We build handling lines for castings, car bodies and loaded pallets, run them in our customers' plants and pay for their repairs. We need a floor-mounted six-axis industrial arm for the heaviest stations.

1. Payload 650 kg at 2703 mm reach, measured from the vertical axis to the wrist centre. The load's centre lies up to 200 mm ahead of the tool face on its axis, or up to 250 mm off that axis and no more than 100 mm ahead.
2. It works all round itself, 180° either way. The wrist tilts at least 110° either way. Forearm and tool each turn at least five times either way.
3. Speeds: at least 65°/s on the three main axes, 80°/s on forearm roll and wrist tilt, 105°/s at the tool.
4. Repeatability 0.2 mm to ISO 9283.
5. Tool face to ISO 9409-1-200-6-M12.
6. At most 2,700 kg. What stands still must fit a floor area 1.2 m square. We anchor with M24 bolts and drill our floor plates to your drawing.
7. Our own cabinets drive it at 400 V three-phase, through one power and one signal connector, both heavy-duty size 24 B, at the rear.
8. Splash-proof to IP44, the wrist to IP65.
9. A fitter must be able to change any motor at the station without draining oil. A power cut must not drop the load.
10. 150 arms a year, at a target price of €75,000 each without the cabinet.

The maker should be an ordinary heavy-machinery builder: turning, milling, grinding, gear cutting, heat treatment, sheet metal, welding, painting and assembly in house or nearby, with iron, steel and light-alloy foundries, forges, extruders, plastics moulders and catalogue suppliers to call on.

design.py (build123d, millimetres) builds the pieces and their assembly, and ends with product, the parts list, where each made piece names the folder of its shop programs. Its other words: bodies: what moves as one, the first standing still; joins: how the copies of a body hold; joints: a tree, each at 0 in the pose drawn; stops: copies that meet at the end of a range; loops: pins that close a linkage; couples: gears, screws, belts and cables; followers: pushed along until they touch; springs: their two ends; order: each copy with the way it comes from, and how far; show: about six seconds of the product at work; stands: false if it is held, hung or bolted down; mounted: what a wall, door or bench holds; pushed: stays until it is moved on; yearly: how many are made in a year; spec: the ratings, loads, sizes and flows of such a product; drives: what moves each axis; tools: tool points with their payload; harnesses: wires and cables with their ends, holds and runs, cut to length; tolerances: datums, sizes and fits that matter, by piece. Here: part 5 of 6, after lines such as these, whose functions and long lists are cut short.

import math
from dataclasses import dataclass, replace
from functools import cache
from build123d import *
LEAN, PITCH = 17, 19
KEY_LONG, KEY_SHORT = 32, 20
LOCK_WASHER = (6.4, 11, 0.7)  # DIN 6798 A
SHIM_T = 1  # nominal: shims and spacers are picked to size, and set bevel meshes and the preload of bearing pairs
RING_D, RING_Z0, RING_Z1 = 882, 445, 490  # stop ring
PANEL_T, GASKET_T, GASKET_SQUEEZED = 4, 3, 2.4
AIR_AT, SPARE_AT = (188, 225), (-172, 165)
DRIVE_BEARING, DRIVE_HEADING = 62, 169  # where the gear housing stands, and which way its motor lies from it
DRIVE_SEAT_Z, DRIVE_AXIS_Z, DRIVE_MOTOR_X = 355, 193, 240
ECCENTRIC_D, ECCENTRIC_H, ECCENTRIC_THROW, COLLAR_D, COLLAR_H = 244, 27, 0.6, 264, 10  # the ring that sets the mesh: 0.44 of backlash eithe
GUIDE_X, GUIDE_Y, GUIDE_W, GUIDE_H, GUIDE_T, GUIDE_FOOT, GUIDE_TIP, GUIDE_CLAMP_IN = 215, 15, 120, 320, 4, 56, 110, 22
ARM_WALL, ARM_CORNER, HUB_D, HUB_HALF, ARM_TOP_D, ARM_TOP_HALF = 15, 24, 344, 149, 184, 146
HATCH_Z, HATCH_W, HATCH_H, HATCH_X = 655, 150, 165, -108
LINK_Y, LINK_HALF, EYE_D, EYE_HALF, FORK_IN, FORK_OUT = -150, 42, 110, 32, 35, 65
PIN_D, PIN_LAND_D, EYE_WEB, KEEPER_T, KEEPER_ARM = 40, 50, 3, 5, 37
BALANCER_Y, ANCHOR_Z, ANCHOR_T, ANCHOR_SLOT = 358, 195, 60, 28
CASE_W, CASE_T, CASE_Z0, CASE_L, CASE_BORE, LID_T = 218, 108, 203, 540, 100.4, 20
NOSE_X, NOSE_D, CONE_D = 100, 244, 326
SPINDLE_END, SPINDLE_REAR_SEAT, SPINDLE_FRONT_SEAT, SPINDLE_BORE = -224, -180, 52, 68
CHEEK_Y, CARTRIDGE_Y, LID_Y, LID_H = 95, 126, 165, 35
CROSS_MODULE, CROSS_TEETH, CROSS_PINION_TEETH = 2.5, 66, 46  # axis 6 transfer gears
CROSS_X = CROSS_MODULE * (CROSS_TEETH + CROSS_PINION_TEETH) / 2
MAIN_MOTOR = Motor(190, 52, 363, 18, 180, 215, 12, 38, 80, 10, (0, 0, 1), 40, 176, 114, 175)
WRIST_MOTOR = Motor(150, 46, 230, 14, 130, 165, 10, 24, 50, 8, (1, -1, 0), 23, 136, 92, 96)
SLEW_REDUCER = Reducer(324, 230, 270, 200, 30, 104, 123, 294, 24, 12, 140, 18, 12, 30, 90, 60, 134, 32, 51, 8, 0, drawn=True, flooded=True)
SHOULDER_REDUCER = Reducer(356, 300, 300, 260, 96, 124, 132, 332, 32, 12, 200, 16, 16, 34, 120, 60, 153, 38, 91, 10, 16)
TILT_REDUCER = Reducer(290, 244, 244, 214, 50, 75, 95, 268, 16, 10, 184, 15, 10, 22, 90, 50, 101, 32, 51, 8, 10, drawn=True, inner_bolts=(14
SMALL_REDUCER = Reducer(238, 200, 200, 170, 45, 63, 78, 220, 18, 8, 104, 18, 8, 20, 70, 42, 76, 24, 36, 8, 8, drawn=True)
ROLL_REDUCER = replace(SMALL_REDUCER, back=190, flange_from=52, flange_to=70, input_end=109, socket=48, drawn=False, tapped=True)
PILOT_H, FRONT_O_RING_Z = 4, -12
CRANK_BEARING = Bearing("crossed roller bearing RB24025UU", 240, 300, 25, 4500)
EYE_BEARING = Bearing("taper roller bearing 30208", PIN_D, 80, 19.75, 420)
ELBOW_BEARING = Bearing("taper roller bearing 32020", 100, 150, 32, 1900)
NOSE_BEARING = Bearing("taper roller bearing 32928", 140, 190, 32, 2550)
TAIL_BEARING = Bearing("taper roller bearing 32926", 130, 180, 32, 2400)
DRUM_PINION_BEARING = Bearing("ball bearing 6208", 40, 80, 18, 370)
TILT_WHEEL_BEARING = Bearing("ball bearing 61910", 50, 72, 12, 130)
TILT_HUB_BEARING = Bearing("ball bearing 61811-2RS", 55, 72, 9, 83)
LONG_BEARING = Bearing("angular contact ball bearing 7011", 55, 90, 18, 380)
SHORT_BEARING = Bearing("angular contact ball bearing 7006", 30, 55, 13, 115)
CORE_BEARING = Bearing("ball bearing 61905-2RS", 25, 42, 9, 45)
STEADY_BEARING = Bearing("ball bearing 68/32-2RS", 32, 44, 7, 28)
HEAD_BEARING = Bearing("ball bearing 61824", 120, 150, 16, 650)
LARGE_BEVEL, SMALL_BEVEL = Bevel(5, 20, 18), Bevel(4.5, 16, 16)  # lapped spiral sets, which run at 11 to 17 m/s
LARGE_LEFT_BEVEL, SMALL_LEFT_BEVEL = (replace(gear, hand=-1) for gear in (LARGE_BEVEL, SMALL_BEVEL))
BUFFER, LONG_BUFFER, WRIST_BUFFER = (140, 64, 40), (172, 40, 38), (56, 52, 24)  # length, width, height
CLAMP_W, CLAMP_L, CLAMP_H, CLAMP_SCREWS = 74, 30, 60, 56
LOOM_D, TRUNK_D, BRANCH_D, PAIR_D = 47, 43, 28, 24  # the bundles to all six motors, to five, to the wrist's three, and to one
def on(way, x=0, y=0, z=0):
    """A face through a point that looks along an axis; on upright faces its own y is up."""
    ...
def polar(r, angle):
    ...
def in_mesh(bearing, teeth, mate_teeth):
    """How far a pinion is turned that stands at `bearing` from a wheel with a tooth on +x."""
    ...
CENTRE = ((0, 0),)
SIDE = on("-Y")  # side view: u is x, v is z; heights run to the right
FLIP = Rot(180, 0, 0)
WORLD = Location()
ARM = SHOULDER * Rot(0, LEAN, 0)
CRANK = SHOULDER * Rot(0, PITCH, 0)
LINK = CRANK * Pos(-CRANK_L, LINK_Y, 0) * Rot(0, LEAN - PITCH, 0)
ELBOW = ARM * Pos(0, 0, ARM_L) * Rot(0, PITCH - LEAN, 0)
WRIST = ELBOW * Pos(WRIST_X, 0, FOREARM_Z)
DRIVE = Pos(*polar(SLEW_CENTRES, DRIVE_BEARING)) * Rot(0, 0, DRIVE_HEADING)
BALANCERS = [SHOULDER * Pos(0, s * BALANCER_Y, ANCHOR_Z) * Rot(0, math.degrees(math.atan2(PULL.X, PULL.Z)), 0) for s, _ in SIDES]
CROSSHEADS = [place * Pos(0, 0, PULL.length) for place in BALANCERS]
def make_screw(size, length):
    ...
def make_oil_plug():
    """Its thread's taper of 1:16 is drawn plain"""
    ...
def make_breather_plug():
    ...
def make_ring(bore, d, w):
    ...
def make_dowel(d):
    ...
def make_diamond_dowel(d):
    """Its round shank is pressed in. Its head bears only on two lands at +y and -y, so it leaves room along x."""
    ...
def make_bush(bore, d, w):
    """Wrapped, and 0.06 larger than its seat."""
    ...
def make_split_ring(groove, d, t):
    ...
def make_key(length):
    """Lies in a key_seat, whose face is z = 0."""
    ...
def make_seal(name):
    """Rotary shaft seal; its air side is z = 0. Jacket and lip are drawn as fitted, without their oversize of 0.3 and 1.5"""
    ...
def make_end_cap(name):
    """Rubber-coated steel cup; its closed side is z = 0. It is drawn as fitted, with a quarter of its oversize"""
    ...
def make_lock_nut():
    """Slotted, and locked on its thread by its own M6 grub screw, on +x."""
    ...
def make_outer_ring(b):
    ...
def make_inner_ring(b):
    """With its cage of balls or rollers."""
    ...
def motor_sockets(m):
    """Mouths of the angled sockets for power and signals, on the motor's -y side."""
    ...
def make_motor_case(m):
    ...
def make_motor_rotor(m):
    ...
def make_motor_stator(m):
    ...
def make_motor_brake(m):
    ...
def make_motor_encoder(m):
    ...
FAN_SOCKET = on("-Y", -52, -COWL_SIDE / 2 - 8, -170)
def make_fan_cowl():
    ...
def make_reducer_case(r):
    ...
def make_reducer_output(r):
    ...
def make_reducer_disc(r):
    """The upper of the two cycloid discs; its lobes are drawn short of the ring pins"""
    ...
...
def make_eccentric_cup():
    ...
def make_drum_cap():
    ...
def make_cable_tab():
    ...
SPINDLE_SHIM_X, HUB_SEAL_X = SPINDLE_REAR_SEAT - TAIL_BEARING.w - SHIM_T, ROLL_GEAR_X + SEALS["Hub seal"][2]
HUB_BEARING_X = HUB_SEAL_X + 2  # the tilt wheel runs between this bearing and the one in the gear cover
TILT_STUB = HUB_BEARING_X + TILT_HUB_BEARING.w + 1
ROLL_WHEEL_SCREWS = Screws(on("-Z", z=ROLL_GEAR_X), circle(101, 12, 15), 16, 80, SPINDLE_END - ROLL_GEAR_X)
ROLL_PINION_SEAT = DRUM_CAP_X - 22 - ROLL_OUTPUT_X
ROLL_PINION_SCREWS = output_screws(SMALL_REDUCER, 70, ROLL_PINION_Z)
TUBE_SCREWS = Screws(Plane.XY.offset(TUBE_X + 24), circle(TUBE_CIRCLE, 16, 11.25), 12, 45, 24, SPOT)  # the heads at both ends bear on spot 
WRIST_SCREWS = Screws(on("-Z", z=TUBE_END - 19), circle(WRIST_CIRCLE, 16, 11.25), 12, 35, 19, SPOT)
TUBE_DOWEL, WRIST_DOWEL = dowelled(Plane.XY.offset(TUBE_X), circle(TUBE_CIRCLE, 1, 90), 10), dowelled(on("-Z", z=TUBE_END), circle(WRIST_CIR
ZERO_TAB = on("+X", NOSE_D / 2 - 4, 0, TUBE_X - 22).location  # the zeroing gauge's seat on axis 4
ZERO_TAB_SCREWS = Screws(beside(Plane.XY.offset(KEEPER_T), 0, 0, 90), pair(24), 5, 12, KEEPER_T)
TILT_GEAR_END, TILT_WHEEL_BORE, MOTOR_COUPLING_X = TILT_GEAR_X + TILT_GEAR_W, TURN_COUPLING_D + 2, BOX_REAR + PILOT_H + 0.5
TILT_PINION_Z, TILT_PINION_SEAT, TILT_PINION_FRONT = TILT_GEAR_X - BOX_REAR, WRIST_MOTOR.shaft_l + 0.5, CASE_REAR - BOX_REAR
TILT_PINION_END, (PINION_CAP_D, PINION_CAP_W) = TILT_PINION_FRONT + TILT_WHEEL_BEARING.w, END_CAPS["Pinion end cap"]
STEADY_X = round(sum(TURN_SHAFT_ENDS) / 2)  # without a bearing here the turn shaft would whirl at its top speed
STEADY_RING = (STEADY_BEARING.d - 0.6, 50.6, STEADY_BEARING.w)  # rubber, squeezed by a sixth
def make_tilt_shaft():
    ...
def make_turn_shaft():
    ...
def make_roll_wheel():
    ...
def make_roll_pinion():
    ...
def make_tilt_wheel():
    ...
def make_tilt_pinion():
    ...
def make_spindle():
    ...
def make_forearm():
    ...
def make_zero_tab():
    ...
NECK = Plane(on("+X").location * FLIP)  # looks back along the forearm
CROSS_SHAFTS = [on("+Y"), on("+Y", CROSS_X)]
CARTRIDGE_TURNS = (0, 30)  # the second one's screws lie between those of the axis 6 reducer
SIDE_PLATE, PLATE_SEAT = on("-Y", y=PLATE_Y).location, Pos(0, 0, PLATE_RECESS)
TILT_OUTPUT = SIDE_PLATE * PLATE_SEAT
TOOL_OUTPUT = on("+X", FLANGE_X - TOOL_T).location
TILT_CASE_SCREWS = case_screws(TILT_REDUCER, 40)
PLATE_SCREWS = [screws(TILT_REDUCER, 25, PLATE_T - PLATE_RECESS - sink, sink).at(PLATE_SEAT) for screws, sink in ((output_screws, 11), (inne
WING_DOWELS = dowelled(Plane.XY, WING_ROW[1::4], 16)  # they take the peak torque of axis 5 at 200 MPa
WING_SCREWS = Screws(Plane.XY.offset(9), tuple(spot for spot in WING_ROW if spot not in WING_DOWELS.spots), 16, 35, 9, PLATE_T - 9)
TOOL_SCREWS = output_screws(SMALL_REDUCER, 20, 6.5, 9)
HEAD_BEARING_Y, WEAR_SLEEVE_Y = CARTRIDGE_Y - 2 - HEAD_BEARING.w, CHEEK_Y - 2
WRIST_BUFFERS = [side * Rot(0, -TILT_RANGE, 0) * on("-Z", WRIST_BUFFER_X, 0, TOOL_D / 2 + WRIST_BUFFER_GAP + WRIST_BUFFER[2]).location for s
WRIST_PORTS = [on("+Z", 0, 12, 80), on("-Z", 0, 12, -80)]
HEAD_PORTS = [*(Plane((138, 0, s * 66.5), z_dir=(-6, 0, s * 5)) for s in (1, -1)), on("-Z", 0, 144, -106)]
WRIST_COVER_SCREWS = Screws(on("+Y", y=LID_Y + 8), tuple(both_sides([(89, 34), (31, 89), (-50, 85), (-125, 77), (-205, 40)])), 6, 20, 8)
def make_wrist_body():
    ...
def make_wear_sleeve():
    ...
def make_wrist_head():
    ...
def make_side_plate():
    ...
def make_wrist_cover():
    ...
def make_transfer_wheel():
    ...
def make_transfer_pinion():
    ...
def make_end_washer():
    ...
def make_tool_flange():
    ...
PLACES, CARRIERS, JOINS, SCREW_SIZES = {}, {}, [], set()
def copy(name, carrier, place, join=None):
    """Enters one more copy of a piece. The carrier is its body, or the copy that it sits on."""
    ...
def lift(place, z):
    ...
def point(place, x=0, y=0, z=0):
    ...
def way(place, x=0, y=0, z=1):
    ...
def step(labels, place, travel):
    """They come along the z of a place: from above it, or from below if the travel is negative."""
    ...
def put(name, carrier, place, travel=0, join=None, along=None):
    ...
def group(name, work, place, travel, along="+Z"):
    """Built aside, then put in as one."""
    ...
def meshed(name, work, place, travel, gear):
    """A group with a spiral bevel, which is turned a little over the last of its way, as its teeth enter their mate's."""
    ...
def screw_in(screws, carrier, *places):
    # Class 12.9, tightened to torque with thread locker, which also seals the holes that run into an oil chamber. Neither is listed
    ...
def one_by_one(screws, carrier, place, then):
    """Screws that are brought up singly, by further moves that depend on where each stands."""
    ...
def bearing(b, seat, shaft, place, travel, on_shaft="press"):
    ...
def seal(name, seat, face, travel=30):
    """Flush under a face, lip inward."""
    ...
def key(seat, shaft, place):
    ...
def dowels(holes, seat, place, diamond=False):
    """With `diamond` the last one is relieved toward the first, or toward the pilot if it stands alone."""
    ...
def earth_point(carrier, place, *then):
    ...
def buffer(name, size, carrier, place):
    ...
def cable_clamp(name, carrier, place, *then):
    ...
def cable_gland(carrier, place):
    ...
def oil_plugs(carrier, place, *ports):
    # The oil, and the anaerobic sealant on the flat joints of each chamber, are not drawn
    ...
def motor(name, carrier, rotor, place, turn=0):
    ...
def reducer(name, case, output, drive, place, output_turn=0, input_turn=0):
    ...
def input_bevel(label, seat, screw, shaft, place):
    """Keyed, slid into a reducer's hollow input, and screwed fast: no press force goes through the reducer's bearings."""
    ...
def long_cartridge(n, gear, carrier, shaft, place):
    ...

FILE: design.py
def short_cartridge(n, carrier, place):
    case, gear, turned_to = f"Short cartridge-{n}", f"Cross bevel-{n}", place * Rot(0, 0, CROSS_TURNS[n - 1])
    place = place * Rot(0, 0, CARTRIDGE_TURNS[n - 1])
    return [*group(f"cross shaft {n}", [
        put("Short cartridge", carrier, place), put("Short shim", carrier, lift(place, SHORT_SEAT), -90), bearing(SHORT_BEARING, case, gear, lift(place, SHORT_NOSE), -25, None),
        put("Cross spacer", gear, place, 90), bearing(SHORT_BEARING, case, gear, lift(place, SHORT_END - SHORT_BEARING.w), 25, None),
        put("Cross bevel", f"cross shaft {n}", turned_to, -135), key(CROSS_KEY, gear, turned_to)], place, 160), screw_in(SHORT_SCREWS, carrier, place)]


def harness_steps():
    """The harness is drawn in first; then the shells of its clamps and glands close round it, and the arm's hatch goes on."""
    past_link = way(ARM, 0, 900, 0)

    def arm_clamp(place):
        to_hatch = way(ARM, z=HATCH_Z - place.position.Z)
        path = [way(ARM, 50, 0, 0), way(ARM, 25, -place.position.Y, 0), to_hatch, way(ARM, -220, 0, 0), past_link]
        return [{"put": [copy("Branch clamp", "lower arm", ARM * place)], "path": path},
                *one_by_one(clamp_screws(ARM_CLAMP_WALL), "lower arm", ARM * place, lambda u, v: [way(ARM, -90, 0, 0), to_hatch, past_link])]

    return [
        *earth_point("base", BASE_EARTH, [-200, 0, 0]), {"put": [copy("Earth bar", "base", EARTH_BAR)], "path": [[0, 0, 40], [-200, 0, 0]]}, screw_in(EARTH_BAR_SCREWS, "base", EARTH_BAR),
        put("Panel gasket", "base", lift(PANEL, -GASKET_T), 20),
        *cable_clamp("Trunk clamp", "column", GUIDE * GUIDE_CLAMP), put("Cable entry", "base", ENTRY, 280), screw_in(ENTRY_SCREWS, "base", ENTRY),
        *(s for place in GLANDS for s in cable_gland("column", place)), *cable_gland("base", BASE_GLAND),
        *(s for place in ARM_CLAMPS for s in arm_clamp(place)),
        *cable_clamp("Elbow clamp", "elbow", ELBOW * CABLE_TAB * CABLE_TAB_CLAMP),
        {"put": [copy("Arm hatch", "lower arm", ARM * HATCH)], "path": [way(ARM, -110, 0, 0), past_link]},
        *one_by_one(HATCH_SCREWS, "lower arm", ARM * HATCH, lambda u, v: [way(ARM, -90, 0, 0), past_link])]


def panel_steps():
    face = lift(PANEL, PANEL_T)
    return [
        *group("connector panel", [
            put("Connector panel", "base", PANEL), *(put(socket, "base", face * Pos(*spot), 30) for socket, spot in zip(("Bulkhead socket", "Power socket"), SOCKET_SPOTS)),
            screw_in(SOCKET_SCREWS, "base", PANEL), *earth_point("base", PANEL * PANEL_EARTH),
            *(put("Blanking plug", "Connector panel-1", face * Pos(*on_panel(*at)), 20, "snap") for at in (AIR_AT, SPARE_AT)),
            step([copy("Standoff", "base", BOARD * Pos(*hole)) for hole in BOARD_HOLES], BOARD, 15), screw_in(STANDOFF_SCREWS, "base", PANEL),
            put("Signal board", "base", BOARD, 20), screw_in(BOARD_SCREWS, "base", BOARD)], PANEL, 60),
        screw_in(PANEL_SCREWS, "base", PANEL)]


def slewing_drive_steps():
    shaft, output = DRIVE * DRIVE_AXIS.location, DRIVE * SLEW_OUTPUT
    return [
        {"group": "axis 1 drive", "steps": [
            put("Bevel housing", "base", DRIVE), *oil_plugs("base", DRIVE, *DRIVE_PORTS),
            *group("axis 1 cartridge", [*long_cartridge(1, "Motor bevel", "base", "rotor 1", shaft), put("Bevel end cap", "Motor bevel-1", lift(shaft, DISH_Z), -30, "press")], shaft, 230),
            screw_in(LONG_SCREWS, "base", shaft),
            *meshed("axis 1 reducer", [*reducer("Slewing reducer", "base", "slewing pinion", "slewing input", output, SLEW_PINION_TURN, LARGE_TURN),
                                       *input_bevel("Large bevel wheel-1", LARGE_WHEEL_KEY, LARGE_DRAW_SCREW, "Slewing reducer input-1", lift(DRIVE, DRIVE_AXIS_Z) * Rot(0, 0, LARGE_TURN))], DRIVE, 80, LARGE_BEVEL),
            screw_in(DRIVE_CASE_SCREWS, "base", DRIVE), put("Slewing pinion", "slewing pinion", output * Rot(0, 0, SLEW_PINION_TURN), 20),
            screw_in(SLEW_PINION_SCREWS, "slewing pinion", output * Rot(0, 0, SLEW_PINION_TURN)), put("Spigot O-ring", "base", output, 120),
            *group("eccentric", [put("Eccentric ring", "base", ECCENTRIC), put("Eccentric O-ring", "base", ECCENTRIC, 20)], WORLD, 130)]},
        {"put": ["@axis 1 drive"], "path": [[0, 0, -125], [*polar(400, DRIVE_BEARING + 15), 0]]}, screw_in(JACK_SCREW, "base", DRIVE), screw_in(DRIVE_MOUNT_SCREWS, "base", DRIVE),
        *oil_plugs("base", WORLD, BASE_PORT, LEVEL_PORT), put("Breather plug", "base", FILLER_PORT.location, 20),
        *motor("Main motor", "base", "rotor 1", DRIVE * SLEW_MOTOR)]


def column_steps():
    return [
        seal("Column seal", "Base-1", Pos(0, 0, RING_Z1), 160),
        *group("column", [
            put("Column", "column", WORLD), step([copy("Slewing ring gear", "column", WORLD), copy("Slewing ring race", "base", WORLD)], WORLD, -40), screw_in(SLEW_OUTER_SCREWS, "column", WORLD),
            *(s for place in COLUMN_BUFFERS for s in buffer("Buffer", BUFFER, "column", place)),
            *earth_point("column", COLUMN_EARTH, [0, 0, 850])], WORLD, 250),
        *one_by_one(SLEW_INNER_SCREWS, "base", WORLD, lambda x, y: [[-x, -y, 0], [0, 0, 900]]),
        put("Cable guide", "column", GUIDE, 900), *one_by_one(GUIDE_SCREWS, "column", GUIDE, lambda x, y: [[-22, 0, 0], [0, y, 0], [-GUIDE_X, 0, 0], [0, -2 * y, 900]]),
        *group("axis 1 stop", [
            put("Lever pin", "column", LEVER), put("Stop lever", "stop lever", LEVER, -50), *(s for place in LEVER_PADS for s in buffer("Lever pad", LONG_BUFFER, "stop lever", LEVER * place)),
            put("Trunnion washer", "column", lift(LEVER, -LEVER_PLAY - WASHER_T), -20), screw_in(LEVER_END_SCREW, "column", LEVER),
            put("Stop bridge", "column", BRIDGE, 30), screw_in(LEVER_PIN_SCREW, "column", BRIDGE)], WORLD, 200),
        screw_in(BRIDGE_SCREWS, "column", BRIDGE), dowels(BRIDGE_DOWELS, "Column-1", BRIDGE)]


def between_legs(screws, carrier, place):
    """Screws whose heads lie between the lower arm's legs, where a torque wrench reaches them from the front."""
    return one_by_one(screws, carrier, place, lambda u, v: [way(place * screws.face.location, -u, -v, 50), way(ARM, 400, 0, 0)])


def shoulder_steps():
    seat = ARM * on("+Y", y=-HUB_HALF).location
    work = group("lower arm", [
        put("Lower arm", "lower arm", ARM), *earth_point("lower arm", ARM * ARM_EARTH, way(ARM, 0, -300, 0)), *buffer("Buffer", BUFFER, "lower arm", ARM * ARM_BUFFER),
        *group("crank bearing", [put("Crank hub", "crank", CRANK * CRANK_HUB), put("Crank shim", "crank", lift(seat, CRANK_BEARING.w), -60),
                                 step([copy(CRANK_BEARING.ring("outer"), "lower arm", seat), copy(CRANK_BEARING.ring("inner"), "crank", seat)], seat, -60),
                                 put("Crank shim", "crank", lift(seat, -SHIM_T), -60)], seat, -100),
        put("Clamp ring", "lower arm", ARM * CLAMP_RING, 60), screw_in(CLAMP_RING_SCREWS, "lower arm", ARM * CLAMP_RING), put("Crank", "crank", CRANK, 120, along="-Y"),
        *between_legs(CRANK_HUB_SCREWS.at(CRANK_HUB), "crank", CRANK)], WORLD, 450)
    drives = list(zip(CHEEKS, ("crank", "lower arm"), ("rotor 3", "rotor 2")))
    for (cheek, link, rotor), output, turn, screws, place in zip(drives, SHOULDER_OUTPUTS, (PITCH, -LEAN), (CRANK_SCREWS, ARM_SCREWS), (CRANK, ARM)):
        work += [*group(f"{link} reducer", reducer("Shoulder reducer", "column", link, rotor, output, turn), cheek.location, 130), *between_legs(screws, link, place)]
    for n, (cheek, link, rotor) in enumerate(drives, 1):
        flange = cheek.location
        work += [*group(f"{link} motor flange", [put("Motor flange", "column", flange), seal("Shoulder seal", f"Motor flange-{n}", lift(flange, SHOULDER_SEAL_Z)),
                                                 *oil_plugs("column", flange, *FLANGE_PORTS), dowels(ANCHOR_DOWELS, f"Motor flange-{n}", flange, diamond=True)], flange, 50),
                 screw_in(FLANGE_SCREWS, "column", flange), *motor("Main motor", "column", rotor, flange * SHOULDER_MOTOR),
                 put("Fan cowl", f"Main motor case-{n + 1}", flange * SHOULDER_MOTOR, -320, "clamp")]  # its own clips grip the motor's flats; they are not drawn
    return work

def elbow_steps():
    axis, output, cap, cup = ELBOW * AXIS_4, ELBOW * ROLL_OUTPUT, ELBOW * DRUM_CAP, ELBOW * ROLL_CUP
    motors, carrier = [ELBOW * place for place in WRIST_MOTORS], ELBOW * BEARING_CARRIER.location
    work = group("elbow", [
        put("Elbow housing", "elbow", ELBOW), *oil_plugs("elbow", ELBOW, *ELBOW_PORTS),
        *group("spindle", [put("Spindle", "forearm", axis), seal("Spindle seal", "Elbow housing-1", lift(axis, NOSE_X), -340),
                           bearing(NOSE_BEARING, "Elbow housing-1", "Spindle-1", lift(axis, SPINDLE_FRONT_SEAT), -330),
                           put("Zero tab", "forearm", axis * ZERO_TAB, 15), screw_in(ZERO_TAB_SCREWS, "forearm", axis * ZERO_TAB)], axis, 350),
        bearing(TAIL_BEARING, "Elbow housing-1", "Spindle-1", lift(axis, SPINDLE_REAR_SEAT) * FLIP, 200, None),
        put("Spindle shim", "forearm", lift(axis, SPINDLE_SHIM_X), -170), put("Roll wheel", "forearm", axis, -170),
        bearing(TILT_HUB_BEARING, "Roll wheel-1", "Tilt wheel-1", lift(axis, HUB_BEARING_X), -110, None),
        seal("Hub seal", "Roll wheel-1", lift(axis, HUB_SEAL_X), -100), screw_in(ROLL_WHEEL_SCREWS, "forearm", axis),
        dowels(COVER_DOWELS, "Elbow housing-1", ELBOW, diamond=True),
        *group("gear cover", [
            put("Gear cover", "elbow", ELBOW),
            *(bearing(TILT_WHEEL_BEARING, "Gear cover-1", gear, lift(place, TILT_PINION_Z - 17), 70) for gear, place in zip(("Tilt pinion-1", "Tilt wheel-1"), motors[1:])),
            put("Tilt wheel", "tilt shaft", axis, 70), put("Tilt pinion", "rotor 5", motors[1] * Rot(0, 0, TILT_PINION_TURN), 80),
            *group("bearing carrier", [put("Bearing carrier", "Gear cover-1", carrier, join="press"), bearing(TILT_WHEEL_BEARING, "Bearing carrier-1", "Tilt pinion-1", carrier, -30, None)], carrier, 40),
            seal("Pinion end cap", "Tilt pinion-1", lift(motors[1], TILT_PINION_END)), *(seal("Cover seal", "Gear cover-1", lift(place, PILOT_H) * FLIP) for place in motors[1:]),
            *group("axis 4 eccentric", [put("Eccentric cup", "elbow", cup), put("Cup O-ring", "elbow", cup, -25), seal("Roll seal", "Eccentric cup-1", lift(motors[0], PILOT_H) * FLIP)], axis, 60),
            *group("axis 4 reducer", reducer("Roll reducer", "elbow", "roll pinion", "rotor 4", output, ROLL_PINION_TURN), axis, 60), screw_in(ROLL_CASE_SCREWS, "elbow", ELBOW),
            put("Roll pinion", "roll pinion", output * Rot(0, 0, ROLL_PINION_TURN), 20), screw_in(ROLL_PINION_SCREWS, "roll pinion", output * Rot(0, 0, ROLL_PINION_TURN))], axis, -330),
        screw_in(COVER_SCREWS, "elbow", ELBOW), screw_in(BOX_SCREWS, "elbow", ELBOW),
        *group("drum cap", [put("Drum cap", "elbow", cap), bearing(DRUM_PINION_BEARING, "Drum cap-1", "Roll pinion-1", lift(output, ROLL_PINION_SEAT), -30)], cap, 300),
        screw_in(DRUM_CAP_SCREWS, "elbow", cap), *(s for n, place in enumerate(motors[:2], 4) for s in motor("Wrist motor", "elbow", f"rotor {n}", place, TILT_PINION_TURN * (n == 5))),
        put("Cable tab", "elbow", ELBOW * CABLE_TAB, 160), screw_in(CABLE_TAB_SCREWS, "elbow", ELBOW * CABLE_TAB), *earth_point("elbow", ELBOW * ELBOW_EARTH)], ARM, 250)
    for n, (trunnion, lug) in enumerate(zip(TRUNNIONS, LUGS), 1):
        trunnion, lug = ARM * trunnion, ELBOW * lug
        work += [*group(f"trunnion {n}", [put("Trunnion", "lower arm", trunnion), bearing(ELBOW_BEARING, "Elbow housing-1", f"Trunnion-{n}", lift(trunnion, ELBOW_BEARING_Z), -70),
                                           put("Felt ring", "Elbow housing-1", lift(trunnion, 4.5), -40, "press"), put("Trunnion shim", "lower arm", trunnion, -25)], trunnion, 90),
                  screw_in(TRUNNION_SCREWS, "lower arm", trunnion),
                  *group(f"trunnion ring {n}", [put("Trunnion ring", "elbow", lug), seal("Trunnion seal", f"Trunnion ring-{n}", lift(lug, LUG_RING_T))], lug, 200),
                  screw_in(LUG_RING_SCREWS, "elbow", lug)]
    return work


def link_steps():
    eyes = [(n, LINK * eye.location * side) for n, eye in enumerate(EYES, 1) for side in (WORLD, FLIP)]
    cones = [bearing(EYE_BEARING, "Rear link-1", f"Link pin-{n}", lift(eye, EYE_WEB), 50, None) for n, eye in eyes]
    work = [{"group": "rear link", "steps": [
        put("Rear link", "rear link", LINK), *cones[::2], *(put("Eye spacer", f"Link pin-{n}", eye, 50) for n, eye in eyes[1::2]), *cones[1::2],
        *(seal("Eye seal", "Rear link-1", lift(eye, EYE_HALF)) for _, eye in eyes), *buffer("Buffer", BUFFER, "rear link", LINK * LINK_BUFFER),
        put("Counterweight", "rear link", LINK, 300, along="-X"), screw_in(WEIGHT_SCREWS, "rear link", LINK)]},
        {"put": ["@rear link"], "path": [way(CRANK, -125, 0, 0), [0, -600, 0]]}]
    for link, pivot in (("crank", CRANK * CRANK_PIVOT), ("elbow", ELBOW * ELBOW_PIVOT)):
        work += [put("Link pin", link, pivot, 120), put("Pin sleeve", link, pivot, -55), screw_in(SLEEVE_SCREW, link, pivot),
                  put("Pin keeper", link, lift(pivot, FORK_OUT - KEEPER_T), 20), screw_in(KEEPER_SCREWS, link, pivot)]
    return work


def balancer_steps(n, side):
    case, head, flange, trunnion = BALANCERS[n - 1], CROSSHEADS[n - 1], CHEEKS[n - 1].location, ARM * TRUNNIONS[n - 1]
    shell, rods = f"{side} balancer", f"{side} rods"
    work = [put("Balancer foot", shell, case), put("Bush 30x34x20", f"Balancer foot-{n}", case * on("+Y", y=-BUSH[2] / 2).location, 80, "press"),
             put("Balancer case", shell, case, 20), screw_in(FOOT_SCREWS, shell, case), *(put("Balancer liner", shell, case * Pos(*spot), CASE_L + 20) for spot in RODS)]
    for k, rod in enumerate(head * Pos(*spot) for spot in RODS):
        work += [*group(f"{side} rod {k + 1}", [put("Balancer rod", rods, rod), put("Balancer piston", rods, rod, -30), screw_in(replace(PISTON_SCREWS, spots=CENTRE), rods, rod),
                                                 put("Guide ring", f"Balancer piston-{2 * n + k - 1}", lift(rod, GUIDE_RING_Z), -40, "snap"), put("Spring guide", rods, rod, CASE_L + 20),
                                                 put("Guide pin", f"Balancer rod-{2 * n + k - 1}", rod * on("+X", -GUIDE_PIN_L / 2, 0, GUIDE_PIN_Z).location, 50, "press")], rod, CASE_L + 20),
                  *(put(spring, shell, lift(rod, ROD_END), CASE_L + 20) for spring in ("Inner spring", "Outer spring"))]
    work += [*group(f"{side} lid", [put("Balancer lid", shell, case), *(put("Bush 30x34x20", f"Balancer lid-{n}", case * Pos(*spot, CASE_Z1), 30, "press") for spot in RODS)], case, 80),
              screw_in(LID_SCREWS, shell, case), put("Crosshead", rods, head, 40), screw_in(ROD_TOP_SCREWS, rods, head),
              put("Bush 40x44x40", f"Crosshead-{n}", head * on("+Y", y=-CROSSHEAD_HALF).location, 90, "press"),
              step([copy("Balancer anchor", "column", flange * ANCHOR)], WORLD, -100), put("Anchor pin", "column", flange * ANCHOR * Pos(0, ANCHOR_Z), -100),
              put("Anchor keeper", "column", flange * ANCHOR * ANCHOR_KEEPER, 20), screw_in(ANCHOR_KEEPER_SCREWS, "column", flange * ANCHOR)]
    return [*group(shell, work, flange, 500), screw_in(ANCHOR_SCREWS, "column", flange),
            put("Trunnion washer", "lower arm", lift(trunnion, TRUNNION_END), 50), screw_in(TRUNNION_END_SCREW, "lower arm", trunnion)]


def wrist_steps():
    axis, neck, tilt, plate, tool = ELBOW * AXIS_4, WRIST * NECK.location, WRIST * TILT_OUTPUT, WRIST * SIDE_PLATE, WRIST * TOOL_OUTPUT
    shafts, steady = [WRIST * shaft.location for shaft in CROSS_SHAFTS], lift(axis, STEADY_X)
    return [
        dowels(TUBE_DOWEL, "Spindle-1", axis, diamond=True), put("Forearm", "forearm", axis, 30), *one_by_one(TUBE_SCREWS, "forearm", axis, lambda u, v: [way(axis, u, v, 200)]),
        *group("wrist shafts", [
            put("Turn shaft", "rotor 6", axis),
            step([copy(STEADY_BEARING.ring("outer"), "Steady ring-1", steady, "press"), copy(STEADY_BEARING.ring("inner"), "Turn shaft-1", steady, "glue")], steady, -720),
            put("Steady ring", "Tilt shaft-1", steady, -720, "press"), put("Motor coupling", "Turn shaft-1", lift(axis, MOTOR_COUPLING_X), -50, "press"),
            put("Turn coupling", "Turn shaft-1", lift(neck, CORE_STUB + END_FLOAT), -50, "press"), put("Tilt shaft", "tilt shaft", axis, -1420),
            *(put("Tilt coupling", "Tilt shaft-1", lift(place, stub + END_FLOAT), -260, "press") for place, stub in ((axis, TILT_STUB), (neck, SLEEVE_STUB)))], axis, 1360),
        *group("wrist", [
            put("Wrist body", "forearm", WRIST), dowels(WRIST_DOWEL, "Wrist body-1", axis, diamond=True), *oil_plugs("forearm", WRIST, *WRIST_PORTS), *short_cartridge(1, "forearm", shafts[0]),
            put("Wear sleeve", "Wrist body-1", shafts[0], 90, "glue"),
            *meshed("wrist cartridge", [
                *long_cartridge(2, "Sleeve bevel", "forearm", "tilt shaft", neck), bearing(CORE_BEARING, "Sleeve bevel-1", "Core bevel-1", lift(neck, CORE_FRONT), -50),
                seal("Core seal", "Sleeve bevel-1", lift(neck, CORE_FRONT - 1), -40),
                bearing(CORE_BEARING, "Sleeve bevel-1", "Core bevel-1", lift(neck, SLEEVE_END - CORE_BEARING.w), 20), put("Core bevel", "rotor 6", neck, -320),
                put("Circlip 25", "Core bevel-1", lift(neck, SLEEVE_END), 70, "snap")], neck, 290, SMALL_LEFT_BEVEL),
            screw_in(LONG_SCREWS, "forearm", neck),
            *meshed("axis 5 reducer", [*reducer("Tilt reducer", "forearm", "head", "tilt input", tilt, 0, LARGE_TURN),
                                       *input_bevel("Large bevel wheel-2", LARGE_WHEEL_KEY, LARGE_DRAW_SCREW, "Tilt reducer input-1", WRIST * SIDE.location * Rot(0, 0, LARGE_TURN))], tilt, 110, LARGE_BEVEL),
            screw_in(TILT_CASE_SCREWS, "forearm", tilt),
            *group("head", [
                put("Wrist head", "head", WRIST), *oil_plugs("head", WRIST, *HEAD_PORTS),
                seal("Head seal", "Wrist head-1", WRIST * on("-Y", y=CHEEK_Y).location, 280), *short_cartridge(2, "head", shafts[1]),
                *meshed("axis 6 reducer", [*reducer("Turn reducer", "head", "flange", "turn input", tool, 0, SMALL_TURN),
                                           *input_bevel("Small bevel wheel-1", SMALL_WHEEL_KEY, SMALL_DRAW_SCREW, "Turn reducer input-1", WRIST * on("+X", CROSS_X).location * Rot(0, 0, SMALL_TURN))], tool, 120, SMALL_LEFT_BEVEL),
                screw_in(SMALL_CASE_SCREWS, "head", tool), put("Tool flange", "flange", tool, 50), screw_in(TOOL_SCREWS, "flange", tool)], shafts[0], 330),
            bearing(HEAD_BEARING, "Wrist head-1", "Wrist body-1", lift(shafts[0], HEAD_BEARING_Y), 80, "glue"),
            put("Side plate", "head", plate, 30), *(screw_in(screws, "head", plate) for screws in PLATE_SCREWS), dowels(WING_DOWELS, "Wrist head-1", plate), screw_in(WING_SCREWS, "head", plate),
            *(s for n, (gear, shaft) in enumerate(zip(("Transfer wheel", "Transfer pinion"), shafts), 1) for s in (
                put(gear, f"cross shaft {n}", shaft * Rot(0, 0, CROSS_TURNS[n - 1]), 50), put("End washer", f"cross shaft {n}", lift(shaft, CROSS_END), 15),
                screw_in(CROSS_END_SCREW, f"cross shaft {n}", shaft))),
            put("Wrist cover", "head", WRIST, 30, along="+Y"), screw_in(WRIST_COVER_SCREWS, "head", WRIST),
            *(s for place in WRIST_BUFFERS for s in buffer("Wrist buffer", WRIST_BUFFER, "forearm", WRIST * place))], axis, 160),
        *one_by_one(WRIST_SCREWS, "forearm", axis, lambda u, v: [way(axis, u, -v, 0)]),
        *motor("Wrist motor", "elbow", "rotor 6", ELBOW * WRIST_MOTORS[2])]  # last, when its coupling's keyway can be seen


# Bought units: sizes, what they are sold as, grams
MOTORS = {"Main motor": (MAIN_MOTOR, "AC servo motor 400 V, 50 Nm (65 under a fan cowl, 160 peak), 3300 rpm, with shaft seal, 24 V brake and absolute encoder", 50000),
          "Wrist motor": (WRIST_MOTOR, "AC servo motor 400 V, 21 Nm (50 peak), 3300 rpm, with shaft seal, 24 V brake and absolute encoder", 17000)}
MOTOR_PARTS = {"case": 0.26, "stator": 0.4, "rotor": 0.24, "brake": 0.09, "encoder": 0.01}  # shares of the mass
# Sizes, ratio, grams, and the N m that each bears for 6000 hours at 15 rpm; it starts and stops with 2.5 times that, and bears 5 times for a moment
REDUCERS = {"Slewing reducer": (SLEW_REDUCER, 81, 47000, 3100), "Shoulder reducer": (SHOULDER_REDUCER, 241, 70000, 7000), "Roll reducer": (ROLL_REDUCER, 93, 17000, 1600),
            "Tilt reducer": (TILT_REDUCER, 139, 32000, 3100), "Turn reducer": (SMALL_REDUCER, 201, 17000, 1600)}
REDUCER_PARTS = {"case": 0.36, "output": 0.38, "disc": 0.11, "input": 0.04}
BEARINGS = (CRANK_BEARING, EYE_BEARING, ELBOW_BEARING, NOSE_BEARING, TAIL_BEARING, DRUM_PINION_BEARING, TILT_WHEEL_BEARING, TILT_HUB_BEARING,
            LONG_BEARING, SHORT_BEARING, CORE_BEARING, STEADY_BEARING, HEAD_BEARING)

# How far gears are turned, so that tooth meets gap
LARGE_TURN, HALF_TOOTH = 180 / LARGE_BEVEL.teeth, 180 / SMALL_BEVEL.teeth
CROSS_TURNS = (HALF_TOOTH, HALF_TOOTH + in_mesh(180 - HALF_TOOTH, CROSS_PINION_TEETH, CROSS_TEETH))
SMALL_TURN = HALF_TOOTH - CROSS_TURNS[1]

ORDER = [put("Base", "base", WORLD), put("Ring plate", "base", RING_PLATE, 20), screw_in(RING_PLATE_SCREWS, "base", RING_PLATE),
         *slewing_drive_steps(), *column_steps(), *shoulder_steps(), *elbow_steps(), *link_steps(), *wrist_steps(),
         *balancer_steps(1, "right"), *balancer_steps(2, "left"), *harness_steps(), *panel_steps()]


def threads(*holes):
    """The tapped holes of a bought unit."""
    return [{"male": False, "d": h.tap, "pitch": h.pitch, "from": point(h.face.location, *spot), "to": point(h.face.location, *spot, -h.thread)} for h in holes for spot in h.spots]


def made(material, finish, *names):
    return {name: {"folder": name.lower().replace(" ", "_"), "material": material, "finish": finish} for name in names}


def bought(sold_as, material, finish, grams, **more):
    return {"bought": sold_as, "material": material, "finish": finish, "grams": round(grams, 1), **more}


def hinge(name, carrier, moves, place, span=None, along="+Z"):
    return {"name": name, "type": "hinge", "on": carrier, "moves": moves, "at": point(place), "axis": way(place * on(along).location), **({"range": list(span)} if span else {})}


def spins(name, carrier, place):
    return hinge(name, carrier, name, place)


def mesh(follows, drive, teeth, drive_teeth, *between):
    return {"follows": follows, "drive": drive, "ratio": -drive_teeth / teeth, "between": list(between)}


def reduces(follows, drive, name, n=1):
    return {"follows": follows, "drive": drive, "ratio": REDUCERS[name][1], "between": [f"{name} input-{n}", f"{name} output-{n}"], "unit": True}


def copies(name, piece):
    return [place * piece for place in PLACES[name]]


def cap_screws(size, length):
    return copies(f"Screw M{size}x{length}", make_screw(size, length))


def rings(b, which):
    return copies(b.ring(which), make_outer_ring(b) if which == "outer" else make_inner_ring(b))

# ================================================================ wiring
# Drives, contactors and the two-channel stop circuit are in the controller's own cabinet: a stop takes the torque off
# and drops the brake supply, so that every brake closes. Its two cables end at X1 (signals) and X2 (power) on the base.
#   400 V, one drive an axis: X2 -> servo cable -> motor. At rated torque and 1.75 N m/A axis 1 takes 22 A (6 mm2), axes 2 and 3
#     36 A (10 mm2), axes 4 to 6 12 A (2.5 mm2). The drives limit the current, and are fused in the cabinet. Each motor has one
#     screened torsion cable in a PUR sheath, which is stripped only inside the sealed connector box and inside its plug.
#   X2 is a frame of six modules: three of 3 x 40 A for axes 1 to 3, two of 6 x 16 A for the wrist, one of 17 x 10 A for 24 V.
#   24 V brake outputs, 1.3 A and 0.8 A: X2 -> a pair in each servo cable -> brake
#   24 V fans, 0.5 A each: X2 -> a second pair in servo cables 2 and 3 -> lead from the plug to the cowl
#   12 V encoders, 0.75 A: X1 -> J1, fuse and filter of the signal board -> J2 to J7 -> signal cable -> encoder
#   Each encoder answers on its own RS-485 pair; the board joins the six winding thermistors into one loop.
#   Earth: the leading contact of X2's frame -> earth bar -> a wire each to the panel, base, column, lower arm, elbow and every motor
#   Screens are earthed at both ends. Servo cables: plug shell and earth bar. Signal cables: the encoder's case, and the board's
#     screen plane, which its four standoffs bond to the panel and the inlet cable passes on through X1 to the controller.
MOTOR_OF = {1: ("Main motor", 1), 2: ("Main motor", 3), 3: ("Main motor", 2), 4: ("Wrist motor", 1), 5: ("Wrist motor", 2), 6: ("Wrist motor", 3)}
POWER_CABLES = {1: (6, 14.5, 22, 1.3), **dict.fromkeys((2, 3), (10, 17.5, 36, 1.3)), **dict.fromkeys((4, 5, 6), (2.5, 11, 12, 0.8))}  # mm2, diameter, amps of the motor and of its brake
X2_MODULES = {"X2 main": (-1.5, 9, 40, 10), "X2 wrist": (1, 12, 16, 4), "X2 brakes": (2.5, 17, 10, 2.5)}  # place in the frame, contacts, their amps and largest mm2
EARTHS = {"column earth": (6, (-0.8, 0.6)), "arm earth": (4, (0, 1)), "elbow earth": (4, (-0.6, 0.8)), "base earth": (10, (0.6, -0.8)), "panel earth": (6, (-1, 0))}  # mm2, way of the wire
FANS = {2: "Fan cowl-2", 3: "Fan cowl-1"}
SIGNAL_COLOURS = ("red", "black", "blue", "white", "yellow", "green", "bare")
INLET_NETS = ["+12V_IN", "GND", *(f"{line}{axis}" for axis in MOTOR_OF for line in "AB"), "PTC0", "PTC6", "SHIELD"]
INLET_COLOURS = (*SIGNAL_COLOURS[:2], *SIGNAL_COLOURS[2:4] * len(MOTOR_OF), *SIGNAL_COLOURS[4:])


def port_nets(axis):
    return ["+12V", "GND", f"A{axis}", f"B{axis}", f"PTC{axis - 1}", f"PTC{axis}", "SHIELD"]


def place_of(label):
    name, n = label.rsplit("-", 1)
    return PLACES[name][int(n) - 1]


def motor_plug(axis, k):
    name, n = MOTOR_OF[axis]
    m = MOTORS[name][0]
    mouth = place_of(f"{name} case-{n}") * motor_sockets(m)[k].location
    return {"on": f"{name} case-{n}", "by": (f"M{m.power_socket} 8", "M23 7")[k], "at": point(mouth), "out": way(mouth), "fitted_in_place": True, "keyed": "by insert and by the length of its lead"}


def bulkhead(socket, at, pins, amps, mm2):
    return {"on": "Connector panel-1", "drawn": socket, "by": f"heavy-duty {pins}", "at": point(place_of(socket), 0, at * MODULE_PITCH, -14), "out": [1, 0, 0], "amps": amps, "mm2": mm2}


def earth_ring(n, wire_way):
    screw = f"Screw M6x10-{n}"
    return {"on": screw, "by": "ring M6", "at": point(place_of(screw)), "out": way(place_of(screw), *wire_way, 0), "row": way(place_of(screw))}


def clamped(label):
    return {"by": label, "after": label, "at": point(place_of(label), z=CLAMP_H / 2), "along": way(place_of(label), 0, 1, 0)}


def gland_bore(n):
    return place_of(f"Cable gland-{n}") * GLAND_BORE.location


def core(section, colour):
    return f"{section} mm2 PTFE flex 600 V {colour}"


def power_cores(axis):
    """Net, contact in the connector box, pin of the motor's plug, mm2, colour and amps."""
    (section, _, amps, brake), module = POWER_CABLES[axis], "X2 main" if axis < 4 else "X2 wrist"
    pairs = [(f"BRAKE{axis}", 2 * axis - 1, "red", brake), ("0V", 2 * axis, "blue", brake), *[("+24V", 2 * axis + 9, "orange", 0.5), ("0V", 2 * axis + 10, "violet", 0.5)] * (axis in FANS)]
    return [*((f"{phase}{axis}", f"{module}.{(axis - 1) % 3 * 3 + pin}", pin, section, colour, amps) for pin, (phase, colour) in enumerate(zip("UVW", ("brown", "black", "grey")), 1)),
            ("PE", f"earth bar.{2 * axis - 1}", 4, section, "green-yellow", 0), ("PE", f"earth bar.{2 * axis}", 4, 1.5, "green-yellow", 0),  # the second is the screen; pin 4 is bonded to the shell
            *((net, f"X2 brakes.{contact}", pin, 0.75, colour, load) for pin, (net, contact, colour, load) in enumerate(pairs, 5))]


def power_cable(axis):
    section, d, *_ = POWER_CABLES[axis]
    return {"kind": f"4G{section}+{'2x' * (axis in FANS)}2x0.75 screened torsion robot cable 1000 V, PTFE cores, PUR sheath", "d": d, "from": "stripped", "to": f"power {axis}",
            "cores": [[net, str(k), str(pin), f"{colour} {size} mm2", amps] for k, (n, net, _, pin, size, colour, amps) in STRIPPED if n == axis]}


def signal_cable(start, end, nets, colours, d, supply):
    return {"kind": f"{len(nets) - 1}x0.25 screened twisted pair robot cable", "d": d, "from": start, "to": end,
            "cores": [[net, str(pin), str(pin), colour, supply if pin < 3 else 0.02] for pin, (net, colour) in enumerate(zip(nets, colours), 1)]}


STRIPPED = list(enumerate(((axis, *each) for axis in MOTOR_OF for each in power_cores(axis)), 1))  # the cores that leave the six sheaths
MOTOR_PLUGS = {axis: (f"power {axis}", f"signal {axis}") for axis in MOTOR_OF}
LEADS = {1: ("gland 3", 245, 245), 2: ("gland 2", 525, 580), 3: ("gland 1", 560, 545),  # last hold; free lengths to the two plugs
         4: ("elbow", 375, 405), 5: ("elbow", 270, 315), 6: ("elbow", 270, 305)}
PORT_LEADS = (220, 210, 205, 225, 275, 240)
BOX_BUNDLES, BOX_LEADS = {"X2 main": 190, "X2 wrist": 185, "X2 brakes": 185, "earth bar": 225}, {"X2 earth": 195, "base earth": 195, "panel earth": 265}
HARNESSES = [
    {"name": "Signal inlet", "after": "Signal board-1",
     "ends": {"X1": bulkhead("Bulkhead socket-1", 0, 24, 16, 4), "J1": {"board": "Signal board-1", "ref": "J1"}},
     "runs": [["X1", 310, [-420, 40, 215], "J1"]], "cables": [signal_cable("X1", "J1", INLET_NETS, INLET_COLOURS, 8.8, 0.75)]},
    {"name": "Motors", "after": "Panel gasket-1",
     "ends": {**{module: bulkhead("Power socket-1", *sizes) for module, sizes in X2_MODULES.items()},
              "X2 earth": {"on": "Power socket-1", "by": "ferrule", "at": point(place_of("Power socket-1"), 0, -3.4 * MODULE_PITCH, -14), "out": [1, 0, 0]},
              "earth bar": {"on": "Earth bar-1", "by": "ferrule", "at": point(EARTH_BAR, 0, EARTH_BAR_SIDE / 2, 4), "out": way(EARTH_BAR, 0, 1, 0), "row": way(EARTH_BAR, 1, 0, 0), "pitch": EARTH_PITCH},
              "stripped": {"by": "strip", "at": point(ENTRY, z=ENTRY_T + 45), "along": [1, 0, 0]},
              **{earth: earth_ring(n, wire_way) for n, (earth, (_, wire_way)) in enumerate(EARTHS.items(), 1)},
              **{f"port {axis}": {"board": "Signal board-1", "ref": f"J{axis + 1}", "keyed": "by the axis number on its sleeve"} for axis in MOTOR_OF},
              **{plug: motor_plug(axis, k) for axis, plugs in MOTOR_PLUGS.items() for k, plug in enumerate(plugs)},
              **{f"fan {axis}": {"on": cowl, "by": "M8 3", "at": point(place_of(cowl) * FAN_SOCKET.location), "out": way(place_of(cowl) * FAN_SOCKET.location)} for axis, cowl in FANS.items()}},
     "holds": {"box": {"at": point(ENTRY, z=ENTRY_T + 60), "along": [1, 0, 0]}, "fork": {"at": point(ENTRY, z=ENTRY_T + 25), "along": [1, 0, 0]},
               "base": {"by": "Cable entry-1", "after": "Cable entry-1", "at": point(ENTRY, z=ENTRY_T / 2), "along": [1, 0, 0]}, "column": clamped("Trunk clamp-1"),
               "arm foot": clamped("Branch clamp-1"), "arm": clamped("Branch clamp-2"), "elbow": clamped("Elbow clamp-1"),
               **{f"gland {n}": {"by": f"Cable gland-{n}", "after": f"Cable gland-{n}", "at": point(gland_bore(n)), "along": way(gland_bore(n))} for n in (1, 2, 3)}},

     "runs": [*({"via": [end, length, "box"], "cover": "ties"} for end, length in BOX_BUNDLES.items()), *([end, length, "box"] for end, length in BOX_LEADS.items()),
              *([f"port {axis}", length, "fork"] for axis, length in zip(MOTOR_OF, PORT_LEADS)), ["box", 15, "stripped", 20, "fork", 40, "base"],
              {"via": ["base", 590, [-150, 20, 195], [0, 110, 240], point(gland_bore(3), z=-100), "gland 3"], "cover": "ties"},
              ["base", 1340, [-120, -10, 150], [30, -30, 90], [130, -40, 220], [60, -20, 420], [30, 0, 580], [90, 10, 730], "column"],  # a slack bend, which swings and twists with axis 1
              {"via": ["column", 950, [340, -10, 950], [415, -35, 850], [330, -60, 720], [215, -75, 620], point(gland_bore(1), z=-140), "gland 1"], "cover": "ties"},
              {"via": ["column", 950, [340, 40, 950], [415, 65, 850], [330, 90, 720], [215, 105, 620], point(gland_bore(2), z=-140), "gland 2"], "cover": "ties"},
              ["column", 620, point(ARM, 0, 20, 0), "arm foot"], {"via": ["arm foot", 300, "arm"], "cover": "ties"},
              {"via": ["arm", 960, point(ARM, -30, 72, 720), point(ARM, -100, 72, 850), point(ELBOW, -230, 60, -50), "elbow"], "cover": "braid"},
              ["column", 760, [330, 50, 950], [370, 80, 850], [250, 150, 680], [150, 165, 580], "column earth"], ["arm foot", 390, point(ARM, -50, 45, 295), point(ARM, -10, 55, 260), point(ARM, 0, 60, 140), "arm earth"],
              ["elbow", 290, point(ELBOW, -435, 20, 10), point(ELBOW, -370, -25, 20), "elbow earth"],
              *(run for axis, (hold, power, signal) in LEADS.items() for run in ([hold, power, f"power {axis}"], [hold, signal, f"signal {axis}"])),
              *({"via": [f"power {axis}", 130, f"fan {axis}"], "cover": "sleeve"} for axis in FANS)],
     "wires": [*([net, contact, f"stripped.{k}", core(size, colour), amps] for k, (_, net, contact, _, size, colour, amps) in STRIPPED),
               ["PE", "X2 earth.1", f"earth bar.{EARTH_WAYS}", core(10, "green-yellow")],
               *(["PE", f"earth bar.{n}", f"{earth}.1", core(section, "green-yellow")] for n, (earth, (section, _)) in enumerate(EARTHS.items(), 2 * len(MOTOR_OF) + 1)),
               *([net, f"power {axis}.{6 + pin}", f"fan {axis}.{pin}", f"0.5 mm2 {colour}", 0.5] for axis in FANS for pin, net, colour in ((1, "+24V", "red"), (2, "0V", "black")))],
     "cables": [cable for axis in MOTOR_OF for cable in (power_cable(axis), signal_cable(f"port {axis}", f"signal {axis}", port_nets(axis), SIGNAL_COLOURS, 6.1, 0.12))]}]


if __name__ == "__main__":
    assembly = Compound(children=[
        *copies("Base", make_base()),  # Base
        *copies("Ring plate", make_ring_plate()),  # Ring plate
        *copies("Bevel housing", make_bevel_housing()),  # Bevel housing
        *copies("Oil plug", make_oil_plug()),  # Oil plug
        *copies("Long cartridge", make_long_cartridge()),  # Long cartridge
        *copies("Long shim", make_long_shim()),  # Long shim
        *copies("Motor bevel", make_motor_bevel()),  # Motor bevel
        *copies("Long spacer", make_long_spacer()),  # Long spacer
        *copies("Bevel end cap", make_end_cap("Bevel end cap")),  # Bevel end cap
        *copies("Lock nut", make_lock_nut()),  # Lock nut
        *copies("Cartridge seal", make_seal("Cartridge seal")),  # Cartridge seal
        *copies("Slewing reducer case", make_reducer_case(SLEW_REDUCER)),  # Slewing reducer case
        *copies("Slewing reducer output", make_reducer_output(SLEW_REDUCER)),  # Slewing reducer output
        *copies("Slewing reducer input", make_reducer_input(SLEW_REDUCER)),  # Slewing reducer input
        *copies("Slewing reducer disc", make_reducer_disc(SLEW_REDUCER)),  # Slewing reducer disc
        *copies("Slewing reducer O-ring", make_o_ring(SLEW_REDUCER)),  # Slewing reducer O-ring
        *copies("Large bevel wheel", make_large_bevel_wheel()),  # Large bevel wheel
        *copies("Key 8x7x32", make_key(KEY_LONG)),  # Key 8x7x32
        *copies("Slewing pinion", make_slewing_pinion()),  # Slewing pinion
        *copies("Spigot O-ring", o_ring(SLEW_REDUCER.front, FRONT_O_RING_Z)),  # Spigot O-ring
        *copies("Eccentric ring", make_eccentric_ring()),  # Eccentric ring
        *copies("Eccentric O-ring", o_ring(ECCENTRIC_D, ECCENTRIC_O_RING_Z)),  # Eccentric O-ring
        *copies("Breather plug", make_breather_plug()),  # Breather plug
        *copies("Main motor case", make_motor_case(MAIN_MOTOR)),  # Main motor case
        *copies("Main motor stator", make_motor_stator(MAIN_MOTOR)),  # Main motor stator
        *copies("Main motor rotor", make_motor_rotor(MAIN_MOTOR)),  # Main motor rotor
        *copies("Main motor brake", make_motor_brake(MAIN_MOTOR)),  # Main motor brake
        *copies("Main motor encoder", make_motor_encoder(MAIN_MOTOR)),  # Main motor encoder
        *copies("Column seal", make_seal("Column seal")),  # Column seal
        *copies("Column", make_column()),  # Column
        *copies("Slewing ring gear", make_slewing_outer_ring()),  # Slewing ring gear
        *copies("Slewing ring race", make_slewing_inner_ring()),  # Slewing ring race
        *copies("Buffer", make_buffer(BUFFER)),  # Buffer
        *copies("Cable gland", make_cable_gland()),  # Cable gland
        *copies("Earth lock washer", make_ring(*LOCK_WASHER)),  # Earth lock washer
        *copies("Cable guide", make_cable_guide()),  # Cable guide
        *copies("Trunk clamp", make_cable_clamp(TRUNK_D, True)),  # Trunk clamp
        *copies("Cable entry", make_cable_entry()),  # Cable entry
        *copies("Elbow clamp", make_cable_clamp(BRANCH_D, True)),  # Elbow clamp
        *copies("Earth bar", make_earth_bar()),  # Earth bar
        *copies("Lever pin", make_lever_pin()),  # Lever pin
        *copies("Stop lever", make_stop_lever()),  # Stop lever
        *copies("Lever pad", make_buffer(LONG_BUFFER)),  # Lever pad
        *copies("Trunnion washer", make_trunnion_washer()),  # Trunnion washer
        *copies("Stop bridge", make_stop_bridge()),  # Stop bridge
        *copies("Lower arm", make_lower_arm()),  # Lower arm
        *copies("Branch clamp", make_cable_clamp(BRANCH_D)),  # Branch clamp
        *copies("Arm hatch", make_arm_hatch()),  # Arm hatch
        *copies("Crank", make_crank()),  # Crank
        *copies("Clamp ring", make_clamp_ring()),  # Clamp ring
        *copies("Crank hub", make_crank_hub()),  # Crank hub
        *copies("Crank shim", make_crank_shim()),  # Crank shim
        *copies("Shoulder reducer case", make_reducer_case(SHOULDER_REDUCER)),  # Shoulder reducer case
        *copies("Shoulder reducer output", make_reducer_output(SHOULDER_REDUCER)),  # Shoulder reducer output
        *copies("Shoulder reducer input", make_reducer_input(SHOULDER_REDUCER)),  # Shoulder reducer input
        *copies("Shoulder reducer disc", make_reducer_disc(SHOULDER_REDUCER)),  # Shoulder reducer disc
        *copies("Shoulder reducer O-ring", make_o_ring(SHOULDER_REDUCER)),  # Shoulder reducer O-ring
        *copies("Dowel 16x40", make_dowel(16)),  # Dowel 16x40
        *copies("Diamond dowel 16x40", make_diamond_dowel(16)),  # Diamond dowel 16x40
        *copies("Motor flange", make_motor_flange()),  # Motor flange
        *copies("Shoulder seal", make_seal("Shoulder seal")),  # Shoulder seal
        *copies("Dowel 10x24", make_dowel(10)),  # Dowel 10x24
        *copies("Diamond dowel 10x24", make_diamond_dowel(10)),  # Diamond dowel 10x24
        *copies("Fan cowl", make_fan_cowl()),  # Fan cowl
        *copies("Elbow housing", make_elbow_housing()),  # Elbow housing
        *copies("Spindle", make_spindle()),  # Spindle
        *copies("Spindle seal", make_seal("Spindle seal")),  # Spindle seal
        *copies("Zero tab", make_zero_tab()),  # Zero tab
        *copies("Spindle shim", make_ring(TAIL_BEARING.bore + 0.15, 160, SHIM_T)),  # Spindle shim
        *copies("Roll wheel", make_roll_wheel()),  # Roll wheel
        *copies("Hub seal", make_seal("Hub seal")),  # Hub seal
        *copies("Dowel 8x24", make_dowel(8)),  # Dowel 8x24
        *copies("Diamond dowel 8x24", make_diamond_dowel(8)),  # Diamond dowel 8x24
        *copies("Gear cover", make_gear_cover()),  # Gear cover
        *copies("Tilt wheel", make_tilt_wheel()),  # Tilt wheel
        *copies("Cover seal", make_seal("Cover seal")),  # Cover seal
        *copies("Pinion end cap", make_end_cap("Pinion end cap")),  # Pinion end cap
        *copies("Bearing carrier", make_bearing_carrier()),  # Bearing carrier
        *copies("Eccentric cup", make_eccentric_cup()),  # Eccentric cup
        *copies("Cup O-ring", o_ring(ROLL_CUP_NECK, ROLL_O_RING_Z)),  # Cup O-ring
        *copies("Roll seal", make_seal("Roll seal")),  # Roll seal
        *copies("Roll reducer case", make_reducer_case(ROLL_REDUCER)),  # Roll reducer case
        *copies("Roll reducer output", make_reducer_output(ROLL_REDUCER)),  # Roll reducer output
        *copies("Roll reducer input", make_reducer_input(ROLL_REDUCER)),  # Roll reducer input
        *copies("Roll reducer disc", make_reducer_disc(ROLL_REDUCER)),  # Roll reducer disc
        *copies("Roll reducer O-ring", make_o_ring(ROLL_REDUCER)),  # Roll reducer O-ring
        *copies("Roll pinion", make_roll_pinion()),  # Roll pinion
        *copies("Wrist motor case", make_motor_case(WRIST_MOTOR)),  # Wrist motor case
        *copies("Wrist motor stator", make_motor_stator(WRIST_MOTOR)),  # Wrist motor stator
        *copies("Wrist motor rotor", make_motor_rotor(WRIST_MOTOR)),  # Wrist motor rotor
        *copies("Wrist motor brake", make_motor_brake(WRIST_MOTOR)),  # Wrist motor brake
        *copies("Wrist motor encoder", make_motor_encoder(WRIST_MOTOR)),  # Wrist motor encoder
        *copies("Tilt pinion", make_tilt_pinion()),  # Tilt pinion
        *copies("End washer", make_end_washer()),  # End washer
        *copies("Drum cap", make_drum_cap()),  # Drum cap
        *copies("Cable tab", make_cable_tab()),  # Cable tab
        *copies("Trunnion", make_trunnion()),  # Trunnion
        *copies("Felt ring", make_felt_ring()),  # Felt ring
        *copies("Trunnion shim", make_trunnion_shim()),  # Trunnion shim
        *copies("Trunnion ring", make_trunnion_ring()),  # Trunnion ring
        *copies("Trunnion seal", make_seal("Trunnion seal")),  # Trunnion seal
        *copies("Rear link", make_rear_link()),  # Rear link
        *copies("Eye spacer", make_eye_spacer()),  # Eye spacer
        *copies("Eye seal", make_seal("Eye seal")),  # Eye seal
        *copies("Counterweight", make_counterweight()),  # Counterweight
        *copies("Link pin", make_link_pin()),  # Link pin
        *copies("Pin sleeve", make_pin_sleeve()),  # Pin sleeve
        *copies("Pin keeper", make_pin_keeper()),  # Pin keeper
        *copies("Forearm", make_forearm()),  # Forearm
        *copies("Wrist body", make_wrist_body()),  # Wrist body
        *copies("Short cartridge", make_short_cartridge()),  # Short cartridge
        *copies("Short shim", make_short_shim()),  # Short shim
        *copies("Cross spacer", make_cross_spacer()),  # Cross spacer
        *copies("Cross bevel", make_cross_bevel()),  # Cross bevel
        *copies("Key 8x7x20", make_key(KEY_SHORT)),  # Key 8x7x20
        *copies("Sleeve bevel", make_sleeve_bevel()),  # Sleeve bevel
        *copies("Core bevel", make_core_bevel()),  # Core bevel
        *copies("Core seal", make_seal("Core seal")),  # Core seal
        *copies("Circlip 25", make_split_ring(23.9, 29.5, 1.2)),  # Circlip 25
        *copies("Tilt reducer case", make_reducer_case(TILT_REDUCER)),  # Tilt reducer case
        *copies("Tilt reducer output", make_reducer_output(TILT_REDUCER)),  # Tilt reducer output
        *copies("Tilt reducer input", make_reducer_input(TILT_REDUCER)),  # Tilt reducer input
        *copies("Tilt reducer disc", make_reducer_disc(TILT_REDUCER)),  # Tilt reducer disc
        *copies("Tilt reducer O-ring", make_o_ring(TILT_REDUCER)),  # Tilt reducer O-ring
        *copies("Wrist head", make_wrist_head()),  # Wrist head
        *copies("Wear sleeve", make_wear_sleeve()),  # Wear sleeve
        *copies("Head seal", make_seal("Head seal")),  # Head seal
        *copies("Turn reducer case", make_reducer_case(SMALL_REDUCER)),  # Turn reducer case
        *copies("Turn reducer output", make_reducer_output(SMALL_REDUCER)),  # Turn reducer output
        *copies("Turn reducer input", make_reducer_input(SMALL_REDUCER)),  # Turn reducer input
        *copies("Turn reducer disc", make_reducer_disc(SMALL_REDUCER)),  # Turn reducer disc
        *copies("Turn reducer O-ring", make_o_ring(SMALL_REDUCER)),  # Turn reducer O-ring
        *copies("Small bevel wheel", make_small_bevel_wheel()),  # Small bevel wheel
        *copies("Tool flange", make_tool_flange()),  # Tool flange
        *copies("Side plate", make_side_plate()),  # Side plate
        *copies("Transfer wheel", make_transfer_wheel()),  # Transfer wheel
        *copies("Transfer pinion", make_transfer_pinion()),  # Transfer pinion
        *copies("Wrist cover", make_wrist_cover()),  # Wrist cover
        *copies("Wrist buffer", make_buffer(WRIST_BUFFER)),  # Wrist buffer
        *copies("Turn shaft", make_turn_shaft()),  # Turn shaft
        *copies("Steady ring", make_ring(*STEADY_RING)),  # Steady ring
        *copies("Tilt shaft", make_tilt_shaft()),  # Tilt shaft
        *copies("Tilt coupling", make_tilt_coupling()),  # Tilt coupling
        *copies("Turn coupling", make_turn_coupling()),  # Turn coupling
        *copies("Motor coupling", make_motor_coupling()),  # Motor coupling
        *copies("Balancer foot", make_balancer_foot()),  # Balancer foot
        *copies("Bush 30x34x20", make_bush(*BUSH)),  # Bush 30x34x20
        *copies("Balancer case", make_balancer_case()),  # Balancer case
        *copies("Balancer rod", make_balancer_rod()),  # Balancer rod
        *copies("Balancer piston", make_balancer_piston()),  # Balancer piston
        *copies("Guide ring", make_split_ring(*GUIDE_RING)),  # Guide ring
        *copies("Balancer liner", make_balancer_liner()),  # Balancer liner
